Hi, builders of lifting tables keep asking us for a screw jack, the kind where the screw turns in place and a nut travels along it with the table. I expect about 2,000 a year. It has to move 25 kN and hold 40 kN standing, pushing or pulling. They need 225 mm of working travel, plus 10 mm at each end for their limit switches. The table must stay put when the motor stops; the motor's brake looks after vibration. One input turn must give 1 mm, because their controllers count that way. At full load it runs at 5 mm/s, two minutes in ten, and the drive gives 20 Nm. I want 10 km of full-load travel before anyone opens the gearbox. The nut may be replaced sooner.

It bolts to a flat frame with four M12 on 135 x 90 mm. The drive shaft is 16 mm with 5 x 5 keys and comes out on both sides, so that two jacks can be coupled in line with 40 Nm going through. The top of the screw runs in their 20 mm bearing, a 6204 or a flange unit, and needs an end 30 mm long. Their bracket has a 50 mm hole for the nut, and they drill their own bolt pattern. Space is 210 mm across the shaft ends, 185 mm the other way and 480 mm high. Keep it under 12 kg so one fitter can place it. It lives in dusty workshops, -10 to +40 °C, and mustn't drip grease.

Try to make it for 450 dollars. We're a machine shop that buys its castings. Remember that our gear hobber feeds only along the blank's axis, and that we can't grind threads.

The designer's answer:

**What the jack has to survive**

The table's guides add friction while it moves, and stopping adds a jolt, so I rate the jack at 30 kN moving and 45 kN at rest, in both directions. The guides also keep the nut from turning. Two coupled jacks put 40 Nm through the first one's input shaft, which I rate at 46.5 Nm.

**Design decisions**

1. **A trapezoidal screw, so the load stays up.** A ball screw would save torque, but it runs back under load and costs more. Tr 30x6 has a lead angle of atan(6 / (π x 27)) = 4.05°. With greased friction of 0.08 on flanks that slope by 15°, the friction angle is 4.7°, so the thread holds at rest, though not by much. Tr 24x5 loses: its nut has a 19 mm bore and can't pass the 20 mm tip. The nut for Tr 30x6 has a 24 mm bore.

2. **6:1 through a worm.** A 6 mm pitch and 1 mm per input turn call for 6:1. With bevel gears, a 28 mm pinion on the input shaft would need a 168 mm wheel, which covers the foot bolts. Their axes also meet, so the through shaft would have to run beneath the screw. A worm passes beside it. Four starts drive 24 teeth at 45 mm centres. This worm is too steep to lock, so holding is left to the screw thread.

3. **Torque.** Turning the screw takes 30,000 N x 13.5 mm x tan(4.05° + 4.7°), about 62 Nm. At the input, the lifting work alone needs 30 kN x 1 mm / 2π = 4.8 Nm. With an estimated overall efficiency of 27%, that becomes 18 Nm.

4. **A throated bronze wheel.** Our hobber would cut plain helical teeth, which touch a worm at a point. I estimate that this raises the contact pressure about fourfold, beyond what the bronze takes. The teeth are therefore throated, so they touch along lines, and are milled on five axes. The flanks have 0.25 mm of backlash. They fall away by a further 0.1 mm toward the face where the worm enters, because the load sinks the wheel into its bearing.

5. **Two taper roller bearings carry the lift and the tooth side force.** A thrust ball bearing would take the lift but not the side force, so each one would need a radial bearing beside it, which adds height. The 32008 X is rated at 64.7 kN. Its equivalent load is 1.6 x 30 plus 0.4 x about 1.5 kN of side force, or 48.6 kN. That gives (64.7/48.6)^(10/3) = 2.6 million turns, or 15 km. At rest the safety is 71 / (0.9 x 45) = 1.75.

6. **The screw's load path.** Downward load goes through the screw's shoulder into the wheel hub, the lower bearing and the foot. Upward load goes through the locknut, the upper bearing and the cover's thread. The weakest section is the M20x1.5 stud: 45,000 N / 272 mm² = 165 N/mm², where C45 yields at about 305. The locknut's preload comes on top and has to be worked out. Pushed, the 23 mm core carries 45,000 / 415 = 108 N/mm²; over the 345 mm to the top of the raised nut it buckles at about 265. The cover's M80x2 thread engages over 12.5 mm, except at the front, where the worm's tunnel takes up to about 2 mm of it. Counting half of the 12.5 mm as metal, its shear is 45,000 / (π x 80 x 6.25) = 29 N/mm², against about 185 where the iron yields in shear.

7. **The cover sets the thrust bearings.** Its flange stands 1 mm clear of the housing, so screwing it down takes out the bearing play. Two set screws then bear on the housing and jam the thread. Shims under the bearing caps set the worm's end play, and a shim under the lower cup brings the wheel's throat level with the worm.

8. **The nut.** It is tin bronze, 45 mm long, so it wears before the screw does. Worn through, it would drop the table, so a second, unloaded nut must follow it and catch the load either way. Between its chamfered mouths it has about 6.8 turns of 254 mm² each, which gives 30,000 / 1,730 = 17.3 N/mm². The 78 mm flange is left undrilled for the table builder, and the 50 mm spigot fits the bracket.

9. **A cast housing.** A block of 120 x 165 x 93 mm weighs 13 kg. Bored out it is still about 9 kg, and the screw, nut, cover, wheel and worm take more than 4 kg. A ductile iron casting puts metal only where load runs: an 8 mm wall round the wheel, a barrel round the worm and a 13 mm foot. The foot is offset 17.5 mm toward the worm, to sit under both shafts. An upward 45 kN puts 85/135 of the load on the two nearer bolts, 14.2 kN each.

10. **Grease stays in and dust stays out.** The seals on both shafts have dust lips. An O-ring seals the cover and a rubber-covered cap closes the foot. Grease enters at the worm. Surplus grease and warm air leave through a 0.2 bar valve high behind the wheel, so the pressure doesn't push the seals out. What comes out mustn't drip, so the valve clamps a catch cup beneath itself. Warming by 50 K swells the 0.17 litres of grease by about 6 ml, and the cup holds 14 ml. The user empties it at each greasing.

11. **A collar stops the nut.** Without it, only the table's limit switch keeps the nut from running off the top of the thread, and past the end the load drops. The collar runs on the screw's own thread, which takes the push, and a 6 mm spring pin keeps it from turning. The manual limits the drive's stall torque to 46.5 Nm, the input shaft's rating; two coupled jacks need 40 Nm. Of that, 27% / 46% = 59% gets through the gearing, so the screw turns with 46.5 x 6 x 0.59, about 165 Nm. If the pin took all of it, each end would carry 165 / 27 = 6.1 kN, and it holds 13 kN. The nut pushes with 165 Nm / (2.1 mm for the thread + 1.5 mm for friction on the collar's face) = 46 kN. Between its chamfers and beside the pin's hole the collar has about 320 mm² of flank, which gives about 145 N/mm², within what C45 takes. At the bottom the nut runs onto the cover and pulls the screw's stud with 165 Nm / 2.1 mm = 79 kN. That is 290 N/mm², close to where C45 yields, and the upper bearing's safety falls to 71 / (0.9 x 79) = 1.0. The locknut's preload adds to the stud's load. Before release the stud and that bearing must grow or the stall torque must fall, and then a stall there is to be tested.

**Making it, at 2,000 a year**

- Housing: sand-cast on one core, parted on the plane of symmetry, with 1° draft. The worm bore is cut straight through, so both bearing seats line up.
- Cover: turned from ductile iron. Its thread, pilot, O-ring groove and bearing seat are cut in one chucking.
- Bearing caps: turned from ductile iron bar, drilled in a jig.
- Worm shaft: turned from tempered 31CrMoV9, its thread chased, then nitrided and polished. Quenching would distort flanks that we can't grind afterwards. The journals are ground.
- Wheel: turned from cast aluminium bronze, broached, then its teeth are milled and polished.
- Screw: turned from C45 with the thread chased. The seal track is hardened, then ground with the wheel seat.
- Nut: turned from cast tin bronze, with spigot, bore and thread in one chucking.
- Stop collar: turned from C45, with the nut's thread, and cross-drilled.
- Catch cup: laser-cut and folded from 1 mm steel sheet, corners welded, zinc-plated.
- Shims: laser-cut steel sheet.
- Bought: 30203 and 32008 X bearings, seals, O-ring, keys, screws, locknut, spring pin, bottom plug, nipple and relief valve.

**Assembly**

1. Lay the wheel shim and the lower thrust cup in the housing.
2. Press both thrust cones onto the wheel, key it to the screw, lock the locknut, pack the bearings and lower the set in.
3. Slide the bare worm in along the far side of its bore, then move it into mesh.
4. Press on the worm's cones. Fit cups, shims, and caps with their seals, with the keyways taped.
5. Press the upper cup into the cover and fit the O-ring. Screw the cover down until the play is gone, lock it, and press in the screw seal.
6. Fit plug, nipple, and valve with its catch cup, and fill with 0.17 litres of grease.
7. Run on the nut, then the stop collar to 7 mm below the thread's end. Drill the screw through the collar's hole, drive in the spring pin and fit the drive keys.

**Check against the brief**

- 25 kN moving, 40 kN standing: met by calculation for the screw before preload, the thrust bearings and the cover thread, at 30 and 45 kN; the locknut and the bending of the housing's foot under upward load are to be tested.
- Travel of 225 mm plus 20 mm: not met yet. The screw gives 279 mm from the cover to the stop collar, 34 mm to spare; one 42 mm shorter would miss the travel by 8 mm. A second nut of only two turns takes 12 mm, which leaves 22 mm for the folded bellows.
- 1 mm per turn: met, 6 mm / 6.
- Holding at rest: to be tested, as the friction margin is small.
- 20 Nm drive: 18 Nm estimated at 30 kN; to be tested.
- 5 mm/s, two minutes in ten: to be tested. At 300 rpm, 570 W goes in and 150 W lifts, which leaves about 84 W of heat on average.
- 10 km: the thrust bearings reach 15 km by calculation. The worm's bearings carry about 4 kN, which gives (23.4/4)^(10/3) = 360 million turns, or 360 km. Wear of the wheel is to be tested, and so is the nut's, which sets when it is replaced.
- 40 Nm through the shaft: met. On the 13 mm core left under the keyway, shear is 16 x 40,000 / (π x 13³) = 93 N/mm², against about 460 for tempered 31CrMoV9. The drive key bears 5,000 / (27 x 2) = 93 N/mm² in the coupling, against C45's 305.
- Frame, shaft, bearing and bracket interfaces: met in nominal size, with M12 holes on 135 x 90 mm, 16 mm shaft ends with 5 x 5 keys, a 20 x 30 mm tip and a 50 mm spigot. The spigot still needs a tolerance to enter their hole.
- Space: met as drawn, 190 x 165 x 478 mm. Only 2 mm of height is left, so the second nut and the bellows must fit into the spare travel.
- Under 12 kg: about 10.2 kg as drawn; to be weighed again with the second nut and bellows.
- Dust, grease and -10 to +40 °C: not met without the bellows; with them, to be tested.
- 450 dollars: not costed; all parts have to be priced before release. The trapezoidal thread, catalogue bearings, and cover and caps turned from stock serve it. The wheel works against it: I estimate about 160 dollars each, against 35 if we could hob it radially.

Weak spots: the screw is open, so the table needs bellows in dust. This jack lives in dust, so it must come with them. At 30 kN the wheel sinks by an estimated 0.25 mm, which takes about half of the play between the teeth; this is to be tested.

Second nut and folded bellows take screw length; whether they fit into the spare 34 mm of travel has to be worked out. So has the link that ties the second nut to the first both ways and clears the table builder's bolts in the flange. The model below still lacks the second nut and the bellows, and I hold its release until they are in and the stud and upper bearing can take a stall.

design.py (build123d, millimetres) builds the pieces and their assembly, and ends with product, the parts list, where each made piece names the folder of its shop programs. Its other words: bodies: what moves as one, the first standing still; joins: how the copies of a body hold; joints: a tree, each at 0 in the pose drawn; stops: copies that meet at the end of a range; couples: gears, screws, belts and cables; order: each copy with the way it comes from, and how far; show: about six seconds of the product at work; stands: false if it is held, hung or bolted down; mounted: what a wall, door or bench holds; part_of: the larger machine; carries: the load of its use; yearly: how many are made in a year; spec: the ratings, loads, sizes and flows of such a product; fills: oil, gas, sand, potting or vacuum in a vessel, not drawn; tolerances: datums, sizes and fits that matter, by piece.

FILE: design.py
"""Worm gear screw jack, 30 kN, 6:1, with a rotating Tr 30x6 screw and a travelling nut."""
from collections import namedtuple
from math import acos, asin, atan2, cos, degrees, hypot, pi, radians, sin, sqrt, tan

from build123d import *


# Edges and fits
DRAFT, STOCK, BLEND, EDGE_R, SMALL_R = 1, 3, 3, 2, 1.5  # of the casting
BREAK, CHAMFER, THREAD_CHAMFER, CENTRE_D = 0.5, 1, 2, 5  # of turned pieces; centre holes have 60 degrees
SPIGOT_PLAY, HUB_PLAY, SHAFT_GRIP, THRUST_GRIP, KEY_GRIP = 0.04, 0.02, 0.01, 0.02, 0.03
SEAL_GRIP, LIP_GRIP, KEYWAY_R, KEY_CHAMFER = 0.3, 0.8, 0.2, 0.3

# Housing: the screw stands on the Z axis, the worm lies along X
FOOT_W, FOOT_L, FOOT_T, FOOT_R, FOOT_Y = 120, 165, 13, 15, -17.5
BOLT_X, BOLT_Y, BOLT_D, FACING_D, FACING_Z = 90, 135, 13.5, 24, 10.5  # ISO 273 holes for four M12 bolts
BODY_D, BODY_H, NECK_BLEND, NECK_SLOPE = 98, 93, 6, 20
CENTRES, WORM_Z = 45, 48
BARREL_D, BARREL_X, PEDESTAL_Y, SCALLOP_D = 66, 51, -64, 80
PAD_FRONT, PAD_BACK, PAD_TOP = -15, 25, 89
GUSSET_T, GUSSET_TOE, GUSSET_Y, GUSSET_Z = 10, -98, -77, 35
FLUTE_ANGLES, FLUTE_X, FLUTE_R, FLUTE_END_R, FLUTE_DEPTH = (10, 25, 55, 70), 15, 4, 4.9, 1.3
BOSS_D, BOSS_Y, NIPPLE_M, NIPPLE_L = 13, -79.5, 6, 5.5  # DIN 71412 A, M6x1
VALVE_Y, VALVE_Z = 50.5, 60  # relief valve, high in the back of the wheel chamber
CUP_W, CUP_L, CUP_H, CUP_Z, CUP_T, CUP_TAB_W, CUP_HOLE = 50, 14, 26, 24, 1, 14, 6.4  # catch cup under the valve
CHAMBER_D, FLOOR_Z, CHAMBER_TOP = 82, 33, 68
TUNNEL_D, TUNNEL_X, TUNNEL_SHIFT = 47, 30, 2.5  # set forward, so that the worm swings out of mesh with its cones on
PLUG_D, PLUG_H, PLUG_T, PLUG_SEAT = 62, 7, 1.5, 7.5  # sealing end cap VK 62 x 7

# Gearing: normal module, right-handed
MODULE, STARTS, TEETH, WORM_PITCH_D = 2.5, 4, 24, 24
HELIX = asin(STARTS * MODULE / WORM_PITCH_D)
WHEEL_PITCH_D = TEETH * MODULE / cos(HELIX)
WHEEL_D, WHEEL_W, THROAT_R, WHEEL_ROOT_D = 72.5, 18, WORM_PITCH_D / 2 - MODULE, WHEEL_PITCH_D - 2.5 * MODULE
WORM_D, WORM_ROOT_D = WORM_PITCH_D + 2 * MODULE, WORM_PITCH_D - 2.5 * MODULE
WORM_LEAD = pi * WORM_PITCH_D * tan(HELIX)
WORM_ANGLE, WORM_ROOT_W, BACKLASH = 44, 2.1, 0.25  # in the thread's axial section
ROUND_ROOT_H = 0.9  # the wheel's gaps end in an arc this deep
ENTRY_RELIEF = 0.1  # each flank falls away toward the face where the worm enters, so the teeth keep their play as the load sinks the wheel into its bearing

# Bearings and seals. Both shafts run in pairs of ISO 355 taper roller bearings, set against each other through their cups.
Taper = namedtuple("Taper", "bore outside width cone_w cup_w rib_d race_d angle")
WORM_BEARING = Taper(17, 40, 13.25, 12, 11, 29, 31.4, 13)  # 30203, C 23.4 kN, C0 18.6 kN
THRUST_BEARING = Taper(40, 68, 19, 19, 14.5, 54.7, 56.9, 14)  # 32008 X, C 64.7 kN, C0 71 kN: 15 km of lift at full load
BEARING_X, THRUST_Z = 32, WHEEL_W / 2 + THRUST_BEARING.width  # from the mesh to a worm shoulder, and to the back of a thrust cup
ABUTMENT_D, CAGE_ROOM, WHEEL_SHIM_D, WHEEL_SHIM_T = 60, 5, 67, 1  # behind the thrust cups
WORM_SEAL_D, SCREW_SEAL_D, SEAL_W = 32, 52, 7  # DIN 3760 AS

# Worm shaft
WORM_HALF, INPUT_D, INPUT_L = 95, 16, 38
DRIVE_KEY, DRIVE_KEY_L, DRIVE_KEY_DEPTH, DRIVE_KEY_X = 5, 32, 3, 77  # DIN 6885 A
THREAD_HALF, NECK_D, NECK_X, NECK_R, COLLAR_D = 19, 17.5, 28, 1.5, 23
UNDERCUT_D, UNDERCUT_W, UNDERCUT_R, JOURNAL_END = 16.6, 2, 0.5, 44.5

# Bearing caps
CAP_D, CAP_T, CAP_M, CAP_SCREWS, CAP_CIRCLE, CAP_MOUTH_D, CAP_LIP = 64, 4, 5, 3, 52, 29, 1
CAP_SCREW_L, CAP_HOLE, CAP_TAP_DRILL, CAP_TAP_DEPTH, CAP_DRILL_DEPTH = 12, 5.5, 4.2, 9, 12
SHIM_T, SHIM_BORE = 0.5, 40.5
CAP_SPIGOT = BARREL_X + SHIM_T - BEARING_X - WORM_BEARING.width

# Cover; its heights count from its top face
TOP_Z, COVER_T, SEAL_RECESS = 105, 11, 6
LOCK_M, LOCK_CIRCLE, LOCK_ANGLE = 5, 88, 45
LOCK_L = 10
COVER_M, COVER_PITCH, COVER_RELIEF_D, COVER_RELIEF_W = 80, 2, 77, 4  # ISO 261 M80x2
PILOT_D, PILOT_H, COVER_PILOT, COVER_END, PASSAGE_D = 81, 10, -20.5, -42, 45
O_RING_BORE, O_RING_CORD, GROOVE_D, GROOVE_W, GROOVE_TOP = 77, 2, 77.8, 2.65, -15.5  # ISO 3601
COVER_SEAT, SEAL_FLOOR = WORM_Z + THRUST_Z - TOP_Z, -SEAL_RECESS - SEAL_W

# Lifting screw and nut; heights on the screw count from its shoulder
TR_D, TR_PITCH, TR_ANGLE, TR_ROOT_D, TR_ROOT_W = 30, 6, 30, 23, 2  # DIN 103 Tr 30x6 7e, right-handed
NUT_BORE, NUT_ROOT_D, NUT_ROOT_W = 24, 31, 2  # DIN 103 7H
SHOULDER_Z, COLLAR_H, RELIEF_D, RELIEF_W, THREAD_TOP = 84, 21, 22.6, 6, 364
TIP_D, TIP_L = 20, 30  # takes the machine's ISO 15 bearing 6204
SEAT_D, SEAT_L, SEAT_UNDERCUT_D, STUD_L, RUN_OUT, SEAL_TRACK_D, SEAL_TRACK_H = 22, 62, 21.6, 17, 3, 32, 16
LOCKNUT_M, LOCKNUT_PITCH, LOCKNUT_D, LOCKNUT_H = 20, 1.5, 38, 16
WHEEL_KEY, WHEEL_KEY_L, WHEEL_KEY_DEPTH, WHEEL_KEY_Z, HUB_KEYWAY = 6, 45, 3.5, -28, 2.8  # DIN 6885 A
FLANGE_D, FLANGE_T, NUT_D, NUT_H, NUT_Z = 78, 15, 50, 45, 285
STOP_D, STOP_H, STOP_Z = 46, 12, THREAD_TOP - 19  # stop collar, clear of the machine's bearing and in step with the screw's thread
STOP_PIN_D, STOP_PIN_L, STOP_PIN_T = 6, 45, 1.2  # ISO 8752
SCREW_END, SCREW_TOP, THREAD_START = -SEAT_L - STUD_L, THREAD_TOP + TIP_L, COLLAR_H + RELIEF_W // 2
HUB_TOP, HUB_END = SHOULDER_Z - WORM_Z, SHOULDER_Z - WORM_Z - SEAT_L

# Places
WORM_AXIS = Plane((0, -CENTRES, WORM_Z), x_dir=(0, 0, -1), z_dir=(1, 0, 0))
WORM_ENDS = [WORM_AXIS.location * Rot(turn, 0, 0) for turn in (0, 180)]
BARREL_ENDS = [end * Pos(0, 0, BARREL_X) for end in WORM_ENDS]
NIPPLE_SEAT = Location((0, BOSS_Y, WORM_Z), (90, 0, 0))
VALVE_SEAT = Location((0, VALVE_Y, VALVE_Z), (-90, 0, 0))
BOLT_PLACES = [(x * BOLT_X / 2, FOOT_Y + y * BOLT_Y / 2) for x, y in ((-1, -1), (1, -1), (1, 1), (-1, 1))]
CAP_SCREW_PLACES = list(PolarLocations(CAP_CIRCLE / 2, CAP_SCREWS, 180))  # about the worm's axis, the first on top
LOCK_PLACES = list(PolarLocations(LOCK_CIRCLE / 2, 2, LOCK_ANGLE))
UP = (Align.CENTER, Align.CENTER, Align.MIN)
DOWN = (Align.CENTER, Align.CENTER, Align.MAX)


def turned(outline):
    """Revolves a half section of (diameter, z) points about Z."""
    with BuildPart() as body:
        with BuildSketch(Plane.XZ):
            Polygon([(d / 2, z) for d, z in outline], align=None)
        revolve()
    return body.part


def thread_groove(root_d, open_d, root_w, angle, lead):
    """One right-handed turn of a trapezoidal groove, from +X at z = 0."""
    open_w = root_w + abs(open_d - root_d) * tan(radians(angle / 2))
    with BuildPart() as groove:
        with BuildLine():
            Helix(lead, lead, root_d / 2)
        with BuildSketch(Plane.XZ):
            Polygon((root_d / 2, -root_w / 2), (open_d / 2, -open_w / 2), (open_d / 2, open_w / 2), (root_d / 2, root_w / 2), align=None)
        sweep(is_frenet=True)
    return groove.part


def centre_hole(z):
    """Half section of the centre hole in a shaft's end at z"""
    depth = CENTRE_D / 2 / tan(radians(30))
    return [(0, z - depth if z > 0 else z + depth), (CENTRE_D, z)]


# Housing. The casting parts on x = 0; one half is drawn and mirrored.

def drafted(sketch, length):
    """Draws a sketch on the parting out along X, with draft."""
    with BuildPart() as body:
        extrude(sketch, length, dir=(1, 0, 0))
        draft(body.faces().sort_by(Axis.X)[1:-1], Plane.YZ, DRAFT)
    return body.part


def drafted_top(z):
    return Plane.XY.offset(z).rotated((0, DRAFT, 0))


def off_parting(edges):
    return [edge for edge in edges if edge.center().X > 0.1]


def foot():
    with BuildPart() as body:
        with BuildSketch(Plane.YZ) as plate:
            with Locations((FOOT_Y, FOOT_T)):
                Rectangle(FOOT_L, FOOT_T + STOCK, align=(Align.CENTER, Align.MAX))
        add(drafted(plate.sketch, FOOT_W / 2))
        fillet(body.faces().sort_by(Axis.X)[-1].edges().filter_by(Axis.Z), FOOT_R)
        fillet(off_parting(body.faces().sort_by(Axis.Z)[-1].edges()), EDGE_R)
    return body.part


def gusset():
    with BuildPart() as body:
        with BuildSketch(Plane.YZ) as web:
            Polygon((GUSSET_TOE, 0), (-CENTRES, 0), (-CENTRES, GUSSET_Z), (GUSSET_Y, GUSSET_Z), (GUSSET_TOE, FOOT_T - BLEND), align=None)
            fillet(web.vertices().group_by(Axis.Y)[-1].sort_by(Axis.X)[0], BLEND)
        add(drafted(web.sketch, GUSSET_T / 2))
        fillet(body.faces().sort_by(Axis.X)[-1].edges(), SMALL_R)
    return body.part


def side_pad():
    """The flat that carries the rating label."""
    lean = BARREL_X * tan(radians(DRAFT))
    with BuildPart() as body:
        with BuildSketch() as plan:
            Polygon((0, PAD_FRONT - lean), (BARREL_X, PAD_FRONT), (BARREL_X, PAD_BACK), (0, PAD_BACK + lean), align=None)
            fillet(plan.vertices().group_by(Axis.X)[-1].sort_by(Axis.Y)[-1], EDGE_R)
            Circle(BODY_D / 2)
            fillet(plan.vertices().sort_by(Axis.Y)[-1], NECK_BLEND)
        extrude(amount=BODY_H)
        split(bisect_by=drafted_top(PAD_TOP), keep=Keep.BOTTOM)
    return body.part


def barrel():
    """The worm barrel on its pedestal, blended into the front of the wheel chamber."""
    slope = Vector(1, 0).rotate(Axis.Z, -NECK_SLOPE)
    neck = Vector(-CENTRES, WORM_Z) + slope.rotate(Axis.Z, 90) * BARREL_D / 2
    with BuildPart() as body:
        with BuildSketch(Plane.YZ) as section:
            with Locations((-CENTRES, WORM_Z)):
                Circle(BARREL_D / 2)
            Polygon((PEDESTAL_Y, 0), (BODY_D, 0), neck + slope * BODY_D, neck, (PEDESTAL_Y, WORM_Z), align=None)
            fillet(section.vertices().filter_by_position(Axis.Y, 1, WORM_Z - 1).sort_by(Axis.X)[0], BLEND)
        add(drafted(section.sketch, FOOT_W / 2))
        Cylinder(BODY_D / 2, BODY_H + STOCK, align=UP)
        split(bisect_by=Plane.YZ)
        fillet(body.edges().filter_by(GeomType.ELLIPSE).sort_by(Axis.Z)[-1], NECK_BLEND)
        split(bisect_by=Plane.YZ.offset(BARREL_X), keep=Keep.BOTTOM)
        split(bisect_by=Plane.XZ)
    return body.part


def casting():
    """The housing's outside as cast, with stock on sole and top."""
    with BuildPart() as body:
        add(barrel())
        Cylinder(BODY_D / 2, BODY_H + STOCK, align=UP)
        add(side_pad())
        with Locations(NIPPLE_SEAT, VALVE_SEAT):
            Cylinder(BOSS_D / 2, BOSS_D, align=DOWN)
        fillet(off_parting(body.edges(Select.NEW)), 1)
        split(bisect_by=Plane.YZ)
        split(bisect_by=drafted_top(BODY_H + STOCK), keep=Keep.BOTTOM)
        add(foot())
        fillet(off_parting(body.edges(Select.NEW)), BLEND)
        add(gusset())
        fillet(off_parting(body.edges(Select.NEW)), EDGE_R)
        # Cooling flutes, which widen toward the barrel's end
        for angle in FLUTE_ANGLES:
            with Locations(WORM_AXIS.offset(FLUTE_X)), PolarLocations(BARREL_D / 2 + FLUTE_R - FLUTE_DEPTH, 1, 270 - angle):
                Cone(FLUTE_R, FLUTE_END_R, FOOT_W / 2 - FLUTE_X, align=UP, mode=Mode.SUBTRACT)
        mirror(about=Plane.YZ)
    return body.part


def rooms():
    """The cored wheel chamber and worm tunnel"""
    with BuildPart() as body:
        with Locations((0, 0, FLOOR_Z)):
            Cylinder(CHAMBER_D / 2, CHAMBER_TOP - FLOOR_Z, align=UP)
        fillet(body.edges().filter_by(GeomType.CIRCLE), BLEND)
        with BuildPart(WORM_AXIS * Pos(0, -TUNNEL_SHIFT)) as tunnel:
            Cylinder(TUNNEL_D / 2, 2 * TUNNEL_X)
            fillet(tunnel.edges().filter_by(GeomType.CIRCLE), BLEND)
    return body.part


# The cover's pilot and thread, the seat of the lower cup and its shim, and the plug's seat
THREAD_Z, THRUST_SEAT = CHAMBER_TOP - BLEND, WORM_Z - THRUST_Z - WHEEL_SHIM_T
HOUSING_PILOT = [(PILOT_D + 1.5, BODY_H), (PILOT_D, BODY_H - 2), (PILOT_D, BODY_H - PILOT_H)]
HOUSING_THREAD = [(COVER_M, BODY_H - PILOT_H), (COVER_M, THREAD_Z)]
HOUSING_SEAT = [(THRUST_BEARING.outside + 2, FLOOR_Z + 1), (THRUST_BEARING.outside, FLOOR_Z - 2), (THRUST_BEARING.outside, THRUST_SEAT),
                (ABUTMENT_D, THRUST_SEAT), (ABUTMENT_D, PLUG_SEAT - 1)]
HOUSING_PLUG = [(PLUG_D, PLUG_SEAT), (PLUG_D, BREAK), (PLUG_D + 2 * BREAK, 0)]


def make_housing():
    with BuildPart() as housing:
        add(casting())
        split(bisect_by=Plane.XY)
        split(bisect_by=Plane.XY.offset(BODY_H), keep=Keep.BOTTOM)
        # Rooms, plug seat and worm bearing seats
        add(rooms(), mode=Mode.SUBTRACT)
        add(turned([(0, BODY_H), *HOUSING_PILOT, *HOUSING_THREAD, *HOUSING_SEAT, (0, PLUG_SEAT - 1)]), mode=Mode.SUBTRACT)
        add(turned([(0, PLUG_SEAT), *HOUSING_PLUG, (0, 0)]), mode=Mode.SUBTRACT)
        with Locations(WORM_AXIS):
            Hole(WORM_BEARING.outside / 2)
        # Cap faces, whose cutter scallops the foot, and their tapped holes
        with Locations(BARREL_ENDS):
            Cylinder(SCALLOP_D / 2, FOOT_W / 2, align=UP, mode=Mode.SUBTRACT)
            with Locations(CAP_SCREW_PLACES):
                Cylinder(CAP_M / 2, CAP_TAP_DEPTH, align=DOWN, mode=Mode.SUBTRACT)
                Cylinder(CAP_TAP_DRILL / 2, CAP_DRILL_DEPTH, align=DOWN, mode=Mode.SUBTRACT)
        # Bolt holes with spot faces
        with Locations((0, 0, FACING_Z)), Locations(BOLT_PLACES):
            Cylinder(FACING_D / 2, FOOT_T - FACING_Z, align=UP, mode=Mode.SUBTRACT)
            Cylinder(BOLT_D / 2, FACING_Z, align=DOWN, mode=Mode.SUBTRACT)
        # Grease goes in at the worm, and the surplus leaves behind the wheel
        with Locations(NIPPLE_SEAT, VALVE_SEAT):
            Cylinder(NIPPLE_M / 2, BOSS_D, align=DOWN, mode=Mode.SUBTRACT)
    return housing.part


# Cover: its flange stands clear of the housing, so that its thread sets the thrust bearings
COVER_THREAD = [(COVER_RELIEF_D, COVER_END), (COVER_M, COVER_END + 1.5), (COVER_M, COVER_PILOT - COVER_RELIEF_W)]
COVER_RELIEF = [(COVER_RELIEF_D, COVER_PILOT - COVER_RELIEF_W), (COVER_RELIEF_D, COVER_PILOT)]
COVER_GROOVE = [(PILOT_D - SPIGOT_PLAY, GROOVE_TOP - GROOVE_W), (GROOVE_D, GROOVE_TOP - GROOVE_W), (GROOVE_D, GROOVE_TOP), (PILOT_D - SPIGOT_PLAY, GROOVE_TOP)]
COVER_LEAD_IN = [(COVER_M, COVER_PILOT), (PILOT_D - SPIGOT_PLAY, COVER_PILOT + BREAK)]
COVER_FLANGE = [(PILOT_D - SPIGOT_PLAY, -COVER_T), (BODY_D - 2 * BREAK, -COVER_T), (BODY_D, BREAK - COVER_T)]
COVER_RIM = [(BODY_D, -CHAMFER), (BODY_D - 2 * CHAMFER, 0)]
COVER_SEAL_SEAT = [(SCREW_SEAL_D + 2 * BREAK, 0), (SCREW_SEAL_D, -CHAMFER), (SCREW_SEAL_D, SEAL_FLOOR), (PASSAGE_D, SEAL_FLOOR)]
COVER_THRUST_SEAT = [(PASSAGE_D, COVER_SEAT + CAGE_ROOM), (ABUTMENT_D, COVER_SEAT + CAGE_ROOM), (ABUTMENT_D, COVER_SEAT),
                     (THRUST_BEARING.outside - THRUST_GRIP, COVER_SEAT), (THRUST_BEARING.outside - THRUST_GRIP, COVER_END + CHAMFER),
                     (THRUST_BEARING.outside + 2 * BREAK, COVER_END)]


def make_cover():
    with BuildPart() as cover:
        add(turned(COVER_THREAD + COVER_RELIEF + COVER_LEAD_IN + COVER_GROOVE + COVER_FLANGE + COVER_RIM + COVER_SEAL_SEAT + COVER_THRUST_SEAT))
        # Tapped holes: a pin spanner turns the cover by them, then set screws bear on the housing and jam the thread
        with Locations(LOCK_PLACES):
            Hole(LOCK_M / 2, COVER_T)
    return cover.part


# Bearing cap: its flange seats on z = 0 and its spigot bears on the cup; the seal goes in from the inside, against a lip
CAP_OUTSIDE = [(WORM_BEARING.outside - 2 * BREAK, -CAP_SPIGOT), (WORM_BEARING.outside - SPIGOT_PLAY, BREAK - CAP_SPIGOT), (WORM_BEARING.outside - SPIGOT_PLAY, 0), (CAP_D, 0)]
CAP_RIM = [(CAP_D, CAP_T - BREAK), (CAP_D - 2 * BREAK, CAP_T)]
CAP_SEAL_SEAT = [(CAP_MOUTH_D, CAP_T - CAP_LIP), (WORM_SEAL_D, CAP_T - CAP_LIP), (WORM_SEAL_D, CHAMFER - CAP_SPIGOT), (WORM_SEAL_D + 2 * BREAK, -CAP_SPIGOT)]


def make_bearing_cap():
    with BuildPart() as cap:
        add(turned([*CAP_OUTSIDE, *CAP_RIM, (CAP_MOUTH_D, CAP_T), *CAP_SEAL_SEAT]))
        with Locations(CAP_SCREW_PLACES):
            Hole(CAP_HOLE / 2)
    return cap.part


def make_shim():
    """Sets the worm's end play: the fitter picks it from 0.3 to 0.8 thick"""
    with BuildPart() as shim:
        with BuildSketch():
            Circle(CAP_D / 2)
            Circle(SHIM_BORE / 2, mode=Mode.SUBTRACT)
            with Locations(CAP_SCREW_PLACES):
                Circle(CAP_HOLE / 2, mode=Mode.SUBTRACT)
        extrude(amount=SHIM_T)
    return shim.part


def make_wheel_shim():
    """Under the lower cup, it brings the wheel's throat level with the worm: the fitter makes it up in steps of 0.1 by the contact pattern"""
    with BuildPart() as shim:
        Cylinder(WHEEL_SHIM_D / 2, WHEEL_SHIM_T, align=UP)
        Hole(ABUTMENT_D / 2)
    return shim.part


# Worm shaft, along Z about its middle: input end and seal track, the larger journal, shoulder, thread run-out
WORM_INPUT = [(INPUT_D - 2 * CHAMFER, WORM_HALF), (INPUT_D, WORM_HALF - CHAMFER), (INPUT_D, JOURNAL_END + 2),
              (WORM_BEARING.bore + SHAFT_GRIP, JOURNAL_END), (WORM_BEARING.bore + SHAFT_GRIP, BEARING_X + UNDERCUT_W)]
WORM_SHOULDER = [(UNDERCUT_D, BEARING_X + UNDERCUT_W / 2), (UNDERCUT_D, BEARING_X), (COLLAR_D, BEARING_X), (COLLAR_D, NECK_X)]
WORM_NECK = [(NECK_D, NECK_X), (NECK_D, THREAD_HALF)]
WORM_CHAMFER = [(COLLAR_D, THREAD_HALF), (WORM_D, THREAD_HALF - THREAD_CHAMFER)]


def make_worm_shaft():
    half = centre_hole(WORM_HALF) + WORM_INPUT + WORM_SHOULDER + WORM_NECK + WORM_CHAMFER
    # Instead of being quenched and ground, the flanks are finished in tempered steel, nitrided, which leaves them true, and polished
    groove = thread_groove(WORM_ROOT_D, WORM_D + 1, WORM_ROOT_W, WORM_ANGLE, WORM_LEAD)
    with BuildPart() as start:
        with Locations((0, 0, -WORM_LEAD), (0, 0, 0)):
            add(groove)
        Box(2 * WORM_D, 2 * WORM_D, THREAD_HALF + NECK_X, mode=Mode.INTERSECT)
    with BuildPart() as worm:
        add(turned(half + [(d, -z) for d, z in reversed(half)]))
        for diameter, reach, radius in ((NECK_D, NECK_X, NECK_R), (UNDERCUT_D, BEARING_X, UNDERCUT_R)):
            corners = worm.edges().filter_by(GeomType.CIRCLE).group_by(SortBy.RADIUS).group(diameter / 2)
            fillet(corners.filter_by_position(Axis.Z, -reach - 0.1, reach + 0.1), radius)
        with PolarLocations(0, STARTS):
            add(start.part, mode=Mode.SUBTRACT)
        with BuildSketch(Plane.YZ.offset(DRIVE_KEY_DEPTH - INPUT_D / 2)):
            with GridLocations(0, 2 * DRIVE_KEY_X, 1, 2):
                SlotOverall(DRIVE_KEY_L, DRIVE_KEY - KEY_GRIP, rotation=90)
        extrude(amount=-DRIVE_KEY, mode=Mode.SUBTRACT)
        floors = worm.faces(Select.LAST).filter_by(Plane.YZ)
        fillet(floors.edges(), KEYWAY_R)
    return worm.part


# Worm wheel, about the middle of its teeth
WHEEL_MOUTH = [(SEAT_D + 2 * BREAK, HUB_TOP), (SEAT_D, HUB_TOP - BREAK)]


def wheel_side(end):
    """Half section from a hub's end to the rim: lead-in, the cone's seat, shoulder."""
    seat, face = THRUST_BEARING.bore + THRUST_GRIP, WHEEL_W / 2
    side = [(THRUST_BEARING.bore - 2 * BREAK, abs(end)), (seat, abs(end) - CHAMFER), (seat, face), (WHEEL_D - 2 * CHAMFER, face), (WHEEL_D, face - CHAMFER)]
    return [(d, z if end > 0 else -z) for d, z in side]


def flank_point(root, radius, z, side):
    """Rolls the worm's thread through the wheel at this radius and height, and finds how far round it reaches."""
    play = BACKLASH / 2 + ENTRY_RELIEF * max(side * z / (WHEEL_W / 2), 0) ** 2
    reached = []
    for step in range(-40, 41):
        angle = acos(root / radius) * step / 40
        y = CENTRES - radius * cos(angle)
        groove = WORM_ROOT_W + (2 * hypot(y, z) - WORM_ROOT_D) * tan(radians(WORM_ANGLE / 2))
        flank = WORM_LEAD * atan2(z, y) / (2 * pi) + side * ((WORM_LEAD / STARTS - groove) / 2 + play)
        reached.append(degrees(angle + (flank - radius * sin(angle)) / (WHEEL_PITCH_D / 2)))
    return Vector(radius, 0).rotate(Axis.Z, max(reached) if side > 0 else min(reached))


def tooth_gap():
    """The throated gap between two teeth, on +X: its flanks touch the worm along lines."""
    with BuildPart() as gap:
        for z in (WHEEL_W * k / 11 for k in range(-6, 7)):
            root = CENTRES - sqrt((CENTRES - WHEEL_ROOT_D / 2) ** 2 - z ** 2)
            foot_r = root + ROUND_ROOT_H
            radii = [foot_r + (WHEEL_D / 2 + BREAK - foot_r) * k / 8 for k in range(9)]
            left, right = (Edge.make_spline([flank_point(root, r, z, side) for r in radii], parameters=range(9)) for side in (1, -1))
            with BuildSketch(Plane.XY.offset(z)):
                with BuildLine():
                    add([left, right])
                    ThreePointArc(left @ 0, (left @ 0 + right @ 0).normalized() * root, right @ 0)
                    Line(left @ 1, right @ 1)
                make_face()
        loft()
    return gap.part


def make_worm_wheel():
    gap = tooth_gap()
    with BuildPart() as wheel:
        add(turned([(SEAT_D, HUB_END), *wheel_side(HUB_END), *reversed(wheel_side(HUB_TOP)), *WHEEL_MOUTH]))
        Torus(CENTRES, THROAT_R, mode=Mode.SUBTRACT)
        with PolarLocations(0, TEETH, 180 / TEETH):
            add(gap, mode=Mode.SUBTRACT)
        Box(SEAT_D / 2 + HUB_KEYWAY, WHEEL_KEY, 2 * SEAT_L, align=(Align.MIN, Align.CENTER, Align.CENTER), mode=Mode.SUBTRACT)
    return wheel.part


# Lifting screw: the shoulder that bears on the wheel is z = 0
SCREW_STUD = [(LOCKNUT_M - 2 * CHAMFER, SCREW_END), (LOCKNUT_M, SCREW_END + CHAMFER), (LOCKNUT_M, RUN_OUT - SEAT_L)]
SCREW_SEAT = [(SEAT_D - 2 * BREAK, RUN_OUT - SEAT_L), (SEAT_D - HUB_PLAY, RUN_OUT - SEAT_L + CHAMFER), (SEAT_D - HUB_PLAY, -UNDERCUT_W)]
SCREW_COLLAR = [(SEAT_UNDERCUT_D, -UNDERCUT_W / 2), (SEAT_UNDERCUT_D, 0), (SEAL_TRACK_D - BREAK, 0), (SEAL_TRACK_D, BREAK), (SEAL_TRACK_D, SEAL_TRACK_H)]
SCREW_RELIEF = [(TR_D, COLLAR_H - THREAD_CHAMFER), (RELIEF_D, COLLAR_H),
                (RELIEF_D, COLLAR_H + RELIEF_W), (TR_D, COLLAR_H + RELIEF_W + THREAD_CHAMFER)]
# The thread ends square, as the shoulder for the tip's bearing; a full ring there would not let the nut pass
SCREW_TIP = [(TR_D, THREAD_TOP - CHAMFER), (TR_D - 2 * CHAMFER, THREAD_TOP), (TIP_D, THREAD_TOP),
             (TIP_D, SCREW_TOP - CHAMFER), (TIP_D - 2 * CHAMFER, SCREW_TOP)]


def make_lifting_screw():
    groove = thread_groove(TR_ROOT_D, TR_D + 1, TR_ROOT_W, TR_ANGLE, TR_PITCH)
    with BuildPart() as screw:
        add(turned(centre_hole(SCREW_END) + SCREW_STUD + SCREW_SEAT + SCREW_COLLAR + SCREW_RELIEF + SCREW_TIP + centre_hole(SCREW_TOP)[::-1]))
        fillet(screw.edges().filter_by(GeomType.CIRCLE).filter_by_position(Axis.Z, -0.1, 0.1).sort_by(SortBy.RADIUS)[0], UNDERCUT_R)
        with Locations([(0, 0, z) for z in range(THREAD_START, THREAD_TOP + TR_PITCH, TR_PITCH)]):
            add(groove, mode=Mode.SUBTRACT)
        # Hole for the stop collar's pin
        with Locations((0, 0, STOP_Z + STOP_H / 2)):
            Cylinder((STOP_PIN_D - KEY_GRIP) / 2, 2 * TR_D, rotation=(90, 0, 0), mode=Mode.SUBTRACT)
        # Keyway for the wheel
        with BuildSketch(Plane.YZ.offset(SEAT_D / 2 - WHEEL_KEY_DEPTH)):
            with Locations((0, WHEEL_KEY_Z)):
                SlotOverall(WHEEL_KEY_L, WHEEL_KEY - KEY_GRIP, rotation=90)
        extrude(amount=WHEEL_KEY, mode=Mode.SUBTRACT)
    return screw.part


# Travelling nut: its flange stands on z = 0 and is left for the user to drill
NUT_HUB = [(NUT_D - 2 * CHAMFER, NUT_H), (NUT_D, NUT_H - CHAMFER), (NUT_D, FLANGE_T),
           (FLANGE_D - 2 * BREAK, FLANGE_T), (FLANGE_D, FLANGE_T - BREAK)]
NUT_RIM = [(FLANGE_D, BREAK), (FLANGE_D - 2 * BREAK, 0)]
NUT_LOWER_MOUTH = [(NUT_ROOT_D + 2 * BREAK, 0), (NUT_BORE, THREAD_CHAMFER)]
NUT_UPPER_MOUTH = [(d, NUT_H - z) for d, z in NUT_LOWER_MOUTH]


def make_travelling_nut():
    groove = thread_groove(NUT_ROOT_D, NUT_BORE - 1, NUT_ROOT_W, TR_ANGLE, TR_PITCH)
    with BuildPart() as nut:
        add(turned(NUT_HUB + NUT_RIM + NUT_LOWER_MOUTH + NUT_UPPER_MOUTH[::-1]))
        with Locations([(0, 0, z) for z in range(-TR_PITCH, NUT_H + TR_PITCH, TR_PITCH)]):
            add(groove, mode=Mode.SUBTRACT)
    return nut.part


# Stop collar: the screw's thread takes the nut's push, and the pin only keeps the collar from turning
STOP_OUTSIDE = [(STOP_D - 2 * BREAK, STOP_H), (STOP_D, STOP_H - BREAK), (STOP_D, BREAK), (STOP_D - 2 * BREAK, 0)]
STOP_UPPER_MOUTH = [(d, STOP_H - z) for d, z in NUT_LOWER_MOUTH]


def make_stop_collar():
    groove = thread_groove(NUT_ROOT_D, NUT_BORE - 1, NUT_ROOT_W, TR_ANGLE, TR_PITCH)
    with BuildPart() as collar:
        add(turned(STOP_OUTSIDE + NUT_LOWER_MOUTH + STOP_UPPER_MOUTH[::-1]))
        with Locations([(0, 0, z) for z in range(-TR_PITCH, STOP_H + TR_PITCH, TR_PITCH)]):
            add(groove, mode=Mode.SUBTRACT)
        with Locations((0, 0, STOP_H / 2)):
            Cylinder((STOP_PIN_D - KEY_GRIP) / 2, 2 * STOP_D, rotation=(90, 0, 0), mode=Mode.SUBTRACT)
    return collar.part


def make_catch_cup():
    """Folded from sheet: its back stands on y = 0, and the relief valve clamps its tab to the housing."""
    back, hole_z = (Align.CENTER, Align.MIN, Align.MIN), VALVE_Z - CUP_Z
    with BuildPart() as cup:
        Box(CUP_W, CUP_L, CUP_H, align=back)
        with Locations((0, CUP_T, CUP_T)):
            Box(CUP_W - 2 * CUP_T, CUP_L - 2 * CUP_T, CUP_H, align=back, mode=Mode.SUBTRACT)
        Box(CUP_TAB_W, CUP_T, hole_z + CUP_TAB_W / 2, align=back)
        with Locations((0, 0, hole_z)):
            Cylinder(CUP_HOLE / 2, 4 * CUP_T, rotation=(90, 0, 0), mode=Mode.SUBTRACT)
    return cup.part


# Bought parts, to their catalogue sizes

def raceway(bearing, z):
    """Diameter of the cup's raceway at z from the cone's back face."""
    return bearing.race_d + 2 * (bearing.width - z) * tan(radians(bearing.angle))


def make_cone(bearing):
    first, last, rib = bearing.width - bearing.cup_w, bearing.cone_w - 1, (bearing.bore + bearing.rib_d) / 2
    rollers = [(raceway(bearing, z) - 0.04, z) for z in (first, last)]
    return turned([(bearing.bore, CHAMFER), (bearing.bore + 2 * CHAMFER, 0), (bearing.rib_d, 0), (bearing.rib_d, first), *rollers,
                   (rib, last), (rib, bearing.cone_w), (bearing.bore, bearing.cone_w)])


def make_cup(bearing):
    """Outer ring, where it stands on that cone."""
    front, back = bearing.width - bearing.cup_w, bearing.width
    return turned([(raceway(bearing, front), front), (bearing.outside, front), (bearing.outside, back - CHAMFER),
                   (bearing.outside - 2 * CHAMFER, back), (bearing.race_d, back)])


def make_seal(shaft, outside):
    """Lip seal with a dust lip, open toward the grease at z = 0."""
    lips = [(shaft, SEAL_W), (shaft, SEAL_W - 0.5), (shaft + 1.5, SEAL_W - 1.5), (shaft - LIP_GRIP, 2.5), (shaft - LIP_GRIP, 2), (shaft + 1.5, 1), (shaft + 4, 1)]
    hollow = [(shaft + 4, SEAL_W - 1.5), (outside - 3, SEAL_W - 1.5), (outside - 3, 0)]
    return turned([(outside + SEAL_GRIP, 0), (outside + SEAL_GRIP, SEAL_W), *lips, *hollow])


def make_o_ring():
    with BuildPart() as ring:
        Torus((O_RING_BORE + O_RING_CORD) / 2, O_RING_CORD / 2)
    return ring.part


def make_key(size, length):
    with BuildPart() as key:
        with BuildSketch():
            SlotOverall(length, size)
        extrude(amount=size)
        chamfer(key.faces().filter_by(Plane.XY).edges(), KEY_CHAMFER)
    return key.part


def make_bottom_plug():
    """Rubber on a steel case; like a shaft seal, it goes in by its chamfered open side."""
    rim = [(PLUG_D + SEAL_GRIP, 0), (PLUG_D + SEAL_GRIP, PLUG_H - CHAMFER), (PLUG_D - BREAK, PLUG_H)]
    return turned([(0, 0), *rim, (PLUG_D - 2 * PLUG_T, PLUG_H), (PLUG_D - 2 * PLUG_T, PLUG_T), (0, PLUG_T)])


def make_cap_screw():
    with BuildPart() as screw:
        Cylinder(8.5 / 2, CAP_M, align=UP)
        Cylinder(CAP_M / 2, CAP_SCREW_L, align=DOWN)
        chamfer(screw.edges().sort_by(Axis.Z)[-1], BREAK)
        with BuildSketch(Plane.XY.offset(CAP_M)):
            RegularPolygon(2, 6, major_radius=False)
        extrude(amount=-3, mode=Mode.SUBTRACT)
    return screw.part


def make_set_screw():
    with BuildPart() as screw:
        Cylinder(LOCK_M / 2, LOCK_L, align=DOWN)
        chamfer(screw.edges().sort_by(Axis.Z)[0], 0.6)
        with BuildSketch():
            RegularPolygon(1.25, 6, major_radius=False)
        extrude(amount=-3, mode=Mode.SUBTRACT)
    return screw.part


def make_spring_pin():
    """Slotted pin, as it stands when driven in"""
    with BuildPart() as pin:
        Cylinder(STOP_PIN_D / 2, STOP_PIN_L)
        Cylinder(STOP_PIN_D / 2 - STOP_PIN_T, STOP_PIN_L, mode=Mode.SUBTRACT)
        Box(STOP_PIN_D, 1, STOP_PIN_L, align=(Align.MIN, Align.CENTER, Align.CENTER), mode=Mode.SUBTRACT)
    return pin.part


def make_locknut():
    with BuildPart() as nut:
        with BuildSketch():
            Circle(LOCKNUT_D / 2)
            Circle(LOCKNUT_M / 2, mode=Mode.SUBTRACT)
            with PolarLocations(LOCKNUT_D / 2, 3):
                Rectangle(4, 4, mode=Mode.SUBTRACT)
        extrude(amount=LOCKNUT_H)
    return nut.part


def make_grease_nipple():
    head = [(NIPPLE_M, 3), (4.5, 4.5), (4.5, 5.5), (6.5, 7), (6.5, 8), (4.5, 10), (0, 10)]
    with BuildPart() as nipple:
        add(turned([(0, -NIPPLE_L), (NIPPLE_M, -NIPPLE_L), *head]))
        with BuildSketch():
            RegularPolygon(3.5, 6, major_radius=False)
        extrude(amount=3)
        Hole(1)
    return nipple.part


def make_relief_valve():
    with BuildPart() as valve:
        add(turned([(0, -NIPPLE_L), (NIPPLE_M, -NIPPLE_L), (NIPPLE_M, 6), (0, 6)]))
        with BuildSketch():
            RegularPolygon(4, 6, major_radius=False)
        extrude(amount=4)
        Hole(1.25)
    return valve.part


if __name__ == "__main__":
    caps = [end * Pos(0, 0, SHIM_T) for end in BARREL_ENDS]
    wheel_faces = [Pos(0, 0, WORM_Z) * Rot(turn, 0, 0) * Pos(0, 0, WHEEL_W / 2) for turn in (180, 0)]
    worm_cone, worm_cup, thrust_cone, thrust_cup = make_cone(WORM_BEARING), make_cup(WORM_BEARING), make_cone(THRUST_BEARING), make_cup(THRUST_BEARING)
    cap, shim, cap_screw, set_screw = make_bearing_cap(), make_shim(), make_cap_screw(), make_set_screw()
    worm_seal, drive_key, wheel_key = make_seal(INPUT_D, WORM_SEAL_D), make_key(DRIVE_KEY, DRIVE_KEY_L), make_key(WHEEL_KEY, WHEEL_KEY_L)
    assembly = Compound(children=[
        Location() * make_housing(),  # Housing-1
        Pos(0, 0, TOP_Z) * make_cover(),  # Cover-1
        WORM_AXIS.location * make_worm_shaft(),  # Worm shaft-1
        Pos(0, 0, WORM_Z) * make_worm_wheel(),  # Worm wheel-1
        Pos(0, 0, SHOULDER_Z) * make_lifting_screw(),  # Lifting screw-1
        Pos(0, 0, NUT_Z) * make_travelling_nut(),  # Travelling nut-1
        Pos(0, 0, SHOULDER_Z + STOP_Z) * make_stop_collar(),  # Stop collar-1
        Location((0, 0, SHOULDER_Z + STOP_Z + STOP_H / 2), (90, 0, 0)) * make_spring_pin(),  # Stop pin-1
        Pos(0, VALVE_Y, CUP_Z) * make_catch_cup(),  # Catch cup-1
        *[place * cap for place in caps],  # Bearing cap
        *[place * shim for place in BARREL_ENDS],  # Shim
        Pos(0, 0, THRUST_SEAT) * make_wheel_shim(),  # Wheel shim-1
        *[place * hole * Pos(0, 0, CAP_T) * cap_screw for place in caps for hole in CAP_SCREW_PLACES],  # Cap screw
        *[place * Pos(0, 0, CAP_T - CAP_LIP - SEAL_W) * worm_seal for place in caps],  # Worm seal
        *[end * Pos(0, 0, BEARING_X) * worm_cone for end in WORM_ENDS],  # Worm bearing inner ring
        *[end * Pos(0, 0, BEARING_X) * worm_cup for end in WORM_ENDS],  # Worm bearing outer ring
        *[Pos(x, -CENTRES, WORM_Z + INPUT_D / 2 - DRIVE_KEY_DEPTH) * drive_key for x in (DRIVE_KEY_X, -DRIVE_KEY_X)],  # Drive key
        *[face * thrust_cone for face in wheel_faces],  # Thrust bearing inner ring
        *[face * thrust_cup for face in wheel_faces],  # Thrust bearing outer ring
        Location((SEAT_D / 2 - WHEEL_KEY_DEPTH, 0, SHOULDER_Z + WHEEL_KEY_Z), (0, 90, 0)) * wheel_key,  # Wheel key-1
        Pos(0, 0, SHOULDER_Z - SEAT_L - LOCKNUT_H) * make_locknut(),  # Locknut-1
        Pos(0, 0, TOP_Z + GROOVE_TOP - GROOVE_W / 2) * make_o_ring(),  # Cover O-ring-1
        Pos(0, 0, TOP_Z + SEAL_FLOOR) * make_seal(SEAL_TRACK_D, SCREW_SEAL_D),  # Screw seal-1
        *[Pos(0, 0, BODY_H + LOCK_L) * place * set_screw for place in LOCK_PLACES],  # Set screw
        Pos(0, 0, PLUG_SEAT - PLUG_H) * make_bottom_plug(),  # Bottom plug-1
        NIPPLE_SEAT * make_grease_nipple(),  # Grease nipple-1
        VALVE_SEAT * Pos(0, 0, CUP_T) * make_relief_valve(),  # Relief valve-1
    ])


def both(name):
    return [f"{name}-1", f"{name}-2"]


def put(copies, way, travel, **more):
    return {"put": copies, "from": way, "travel": travel, **more}


X, BACK, Z, UNDER = [1, 0, 0], [-1, 0, 0], [0, 0, 1], [0, 0, -1]
RATIO, RATED_N, STATIC_N = TEETH / STARTS, 30000, 45000  # the thread holds the load at rest; under vibration the motor's brake must
LOWEST, HIGHEST = TOP_Z - NUT_Z, SHOULDER_Z + STOP_Z - NUT_H - NUT_Z
TURN_PER_MM, WORM_ASIDE = 360 * RATIO / TR_PITCH, (WORM_BEARING.outside - WORM_D) / 2 - 0.1
BLUE = "#1f74b8 paint"
RING = {"material": "bearing steel 100Cr6", "finish": "steel"}
FITTING = {"material": "free-cutting steel 11SMnPb30", "finish": "zinc steel",
           "threads": [{"male": True, "d": NIPPLE_M, "pitch": 1, "from": [0, 0, 0], "to": [0, 0, -NIPPLE_L]}]}
SEAL = {"material": "rubber NBR", "finish": "black rubber"}
KEY = {"material": "steel C45", "finish": "steel"}

product = {
    "name": "Worm gear screw jack with travelling nut",
    "yearly": 2000,
    "part_of": "lifting table",
    "stands": False,
    "mounted": ["Housing-1"],
    "pieces": {
        # The iron is EN-GJS-500-7, and the bronzes are centrifugally cast CuAl10Fe5Ni5 and CuSn12
        "Housing": {"folder": "housing", "material": "ductile iron", "finish": BLUE,
                    "threads": [{"male": False, "d": COVER_M, "pitch": COVER_PITCH, "from": [0, 0, CHAMBER_TOP], "to": [0, 0, BODY_H - PILOT_H]}]},
        "Cover": {"folder": "cover", "material": "ductile iron", "finish": BLUE, "inside": "cast iron",
                  "threads": [{"male": True, "d": COVER_M, "pitch": COVER_PITCH, "from": [0, 0, COVER_END], "to": [0, 0, COVER_PILOT - COVER_RELIEF_W]}]},
        "Bearing cap": {"folder": "cap", "material": "ductile iron", "finish": BLUE},
        "Shim": {"folder": "shim", "material": "steel DC01", "finish": "blackened steel"},
        "Wheel shim": {"folder": "wheel_shim", "material": "steel DC01", "finish": "blackened steel"},
        "Worm shaft": {"folder": "worm", "material": "nitriding steel 31CrMoV9", "finish": "steel"},
        # The hobber feeds only along the axis, and its teeth would touch the worm at a point: the throat is milled on five axes
        "Worm wheel": {"folder": "wheel", "material": "bronze CuAl10", "finish": "bronze"},
        "Lifting screw": {"folder": "screw", "material": "steel C45", "finish": "steel"},
        "Travelling nut": {"folder": "nut", "material": "bronze CuSn12", "finish": "#d6b656 bronze"},
        "Stop collar": {"folder": "stop_collar", "material": "steel C45", "finish": "steel"},
        "Catch cup": {"folder": "catch_cup", "material": "steel DC01", "finish": "zinc steel"},
        "Worm bearing inner ring": {"bought": "taper roller bearing 30203, 17 x 40 x 13.25", **RING},
        "Worm bearing outer ring": {"bought": "taper roller bearing 30203, 17 x 40 x 13.25", **RING},
        "Thrust bearing inner ring": {"bought": "taper roller bearing 32008 X, 40 x 68 x 19", **RING},
        "Thrust bearing outer ring": {"bought": "taper roller bearing 32008 X, 40 x 68 x 19", **RING},
        "Worm seal": {"bought": f"radial shaft seal DIN 3760 AS {INPUT_D} x {WORM_SEAL_D} x {SEAL_W}", **SEAL},
        "Screw seal": {"bought": f"radial shaft seal DIN 3760 AS {SEAL_TRACK_D} x {SCREW_SEAL_D} x {SEAL_W}", **SEAL},
        "Cover O-ring": {"bought": f"ORING {O_RING_BORE}x{O_RING_CORD}", **SEAL},
        "Drive key": {"bought": f"parallel key DIN 6885 A {DRIVE_KEY} x {DRIVE_KEY} x {DRIVE_KEY_L}", **KEY},
        "Wheel key": {"bought": f"parallel key DIN 6885 A {WHEEL_KEY} x {WHEEL_KEY} x {WHEEL_KEY_L}", **KEY},
        "Cap screw": {"bought": f"ISO4762 M{CAP_M}x{CAP_SCREW_L}", "finish": BLUE},
        "Set screw": {"bought": f"ISO4026 M{LOCK_M}x{LOCK_L}", "finish": "blackened steel"},
        "Locknut": {"bought": "slotted locknut with radial locking screws, YSR M20x1.5, 38 x 16", "material": "alloy steel 42CrMo4", "finish": "blackened steel",
                    "threads": [{"male": False, "d": LOCKNUT_M, "pitch": LOCKNUT_PITCH, "from": [0, 0, 0], "to": [0, 0, LOCKNUT_H]}]},
        "Stop pin": {"bought": f"spring pin ISO 8752 {STOP_PIN_D} x {STOP_PIN_L}", "material": "spring steel", "finish": "steel"},
        "Bottom plug": {"bought": f"sealing end cap VK {PLUG_D} x {PLUG_H}, rubber on a steel case", **SEAL},
        "Grease nipple": {"bought": "grease nipple DIN 71412 A M6x1", **FITTING},
        "Relief valve": {"bought": "grease relief valve M6x1, opens at 0.2 bar", **FITTING},
    },
    # The seats of both thrust cones and of the upper cup
    "tolerances": {
        "Worm wheel": {"features": [{"at": [-(THRUST_BEARING.bore + THRUST_GRIP) / 2, 0, way * WHEEL_W], "size": "h6"} for way in (1, -1)]},
        "Cover": {"features": [{"at": [(THRUST_BEARING.outside - THRUST_GRIP) / 2, 0, (COVER_SEAT + COVER_END) / 2], "size": "H7"}]},
    },
    "bodies": {
        "frame": ["Housing-1"],
        "worm": ["Worm shaft-1", *both("Drive key"), *both("Worm bearing inner ring")],
        "screw": ["Lifting screw-1", "Worm wheel-1", "Wheel key-1", "Locknut-1", "Stop collar-1", "Stop pin-1", *both("Thrust bearing inner ring")],
        "nut": ["Travelling nut-1"],
    },
    "joins": [
        *[[copy, "Worm shaft-1", "press"] for copy in both("Worm bearing inner ring") + both("Drive key")],
        *[[copy, "Worm wheel-1", "press"] for copy in both("Thrust bearing inner ring")],
        ["Thrust bearing outer ring-2", "Cover-1", "press"],
        *[[seal, cap, "press"] for seal, cap in zip(both("Worm seal"), both("Bearing cap"))],
        ["Screw seal-1", "Cover-1", "press"],
        ["Bottom plug-1", "Housing-1", "press"],
        ["Wheel key-1", "Lifting screw-1", "press"],
        ["Stop pin-1", "Lifting screw-1", "press"],
        ["Stop pin-1", "Stop collar-1", "press"],
        # Thread-locking compound
        ["Locknut-1", "Lifting screw-1", "glue"],
        *[[f"Cap screw-{n + 1}", "Housing-1", "glue"] for n in range(2 * CAP_SCREWS)],
        *[[copy, "Cover-1", "glue"] for copy in both("Set screw")],
    ],
    "joints": [
        {"name": "input", "type": "hinge", "on": "frame", "moves": "worm", "at": [0, -CENTRES, WORM_Z], "axis": X,
         "range": [LOWEST * TURN_PER_MM, HIGHEST * TURN_PER_MM]},
        {"name": "spindle", "type": "hinge", "on": "frame", "moves": "screw", "at": [0, 0, WORM_Z], "axis": Z},
        # The nut is guided by the lifted table, not by the housing
        {"name": "lift", "type": "slide", "on": "frame", "moves": "nut", "at": [0, 0, NUT_Z], "axis": Z, "range": [LOWEST, HIGHEST]},
    ],
    "couples": [
        {"follows": "spindle", "drive": "input", "ratio": -1 / RATIO, "between": ["Worm wheel-1", "Worm shaft-1"], "starts": STARTS},
        {"follows": "lift", "drive": "spindle", "ratio": -TR_PITCH / 360, "between": ["Travelling nut-1", "Lifting screw-1"]},
    ],
    "stops": [{"joint": "lift", "at": LOWEST, "between": ["Travelling nut-1", "Cover-1"]},
              {"joint": "lift", "at": HIGHEST, "between": ["Travelling nut-1", "Stop collar-1"]}],
    "order": [
        {"put": ["Housing-1"]},
        put(["Wheel shim-1"], Z, 90),
        put(["Thrust bearing outer ring-1"], Z, 90),
        {"group": "wheel", "steps": [
            {"put": ["Worm wheel-1"]},
            put(["Thrust bearing inner ring-1"], UNDER, 30),
            put(["Thrust bearing inner ring-2"], Z, 40)]},
        {"group": "screw", "steps": [
            {"put": ["Lifting screw-1"]},
            put(["Wheel key-1"], X, 20),
            put(["@wheel"], UNDER, 90),
            put(["Locknut-1"], UNDER, 30)]},
        put(["@screw"], Z, 100),
        # The bare worm passes the wheel along the far side of its bore, then moves into mesh.
        # For service the cups slide out; pushed 20 along and swung forward, the worm then lets the wheel lift past it.
        {"put": ["Worm shaft-1"], "path": [[0, -WORM_ASIDE, 0], [170, 0, 0]]},
        *[step for n, way in ((1, X), (2, BACK)) for step in (
            put([f"Worm bearing inner ring-{n}"], way, 70),
            put([f"Worm bearing outer ring-{n}"], way, 70),
            put([f"Shim-{n}"], way, 60),
            {"group": f"cap {n}", "steps": [{"put": [f"Bearing cap-{n}"]}, put([f"Worm seal-{n}"], [-v for v in way], 20)]},
            put([f"@cap {n}"], way, 60),
            put([f"Cap screw-{k}" for k in range(3 * n - 2, 3 * n + 1)], way, 60))],
        {"group": "cover", "steps": [
            {"put": ["Cover-1"]},
            put(["Thrust bearing outer ring-2"], UNDER, 20),
            put(["Cover O-ring-1"], UNDER, 40)]},
        put(["@cover"], Z, 422),
        put(both("Set screw"), Z, 30),
        put(["Screw seal-1"], Z, 402),
        put(["Bottom plug-1"], UNDER, 20),
        put(["Grease nipple-1"], [0, -1, 0], 30),
        put(["Catch cup-1"], [0, 1, 0], 30),
        put(["Relief valve-1"], [0, 1, 0], 30),
        put(["Travelling nut-1"], Z, 202, lead=TR_PITCH, at=[0, 0, 0]),
        put(["Stop collar-1"], Z, 60, lead=TR_PITCH, at=[0, 0, 0]),
        put(["Stop pin-1"], [0, 1, 0], 60),
        put(both("Drive key"), Z, 20),
    ],
    "show": [
        {"move": {"input": 3 * TURN_PER_MM}, "seconds": 1.2},
        {"move": {"input": -130 * TURN_PER_MM}, "seconds": 5.5, "steady": True},
    ],
    "carries": [{"on": ["Travelling nut-1"], "newtons": RATED_N}],
    "fills": [{"in": "Housing-1", "of": "lithium grease EP2", "litres": 0.17}],  # with the bearings packed, it stands in the upper rollers
    "spec": {
        "mates": [*(["Worm shaft-1", "keyed shaft 16", [way * (WORM_HALF - INPUT_L), -CENTRES, WORM_Z], [way, 0, 0]] for way in (1, -1)),
                  ["Lifting screw-1", "shaft seat 6204"], ["Housing-1", f"holes {BOLT_Y} x {BOLT_X}"]],
        "flows": [{"of": "grease", "in": [0, BOSS_Y - 8, WORM_Z], "out": [0, VALVE_Y + CUP_T + 4, VALVE_Z], "bore": 1.5}],
        # The travel is from end to end; the table's limit switches stop the nut short of both
        # The motor belongs to the lifting table; rated is the input torque at full load
        "work": [{"drive": "input", "by": "motor", "out": "lift", "travel": HIGHEST - LOWEST, "newtons": RATED_N, "rated": 18000}],
        "loads": [*({"on": "Travelling nut-1", "newtons": STATIC_N, "way": way} for way in (UNDER, Z)), {"joint": "input", "newton_metres": 46.5}],
        "size": [2 * WORM_HALF, FOOT_L, SHOULDER_Z + SCREW_TOP],
        "grams": 10200,
    },
}
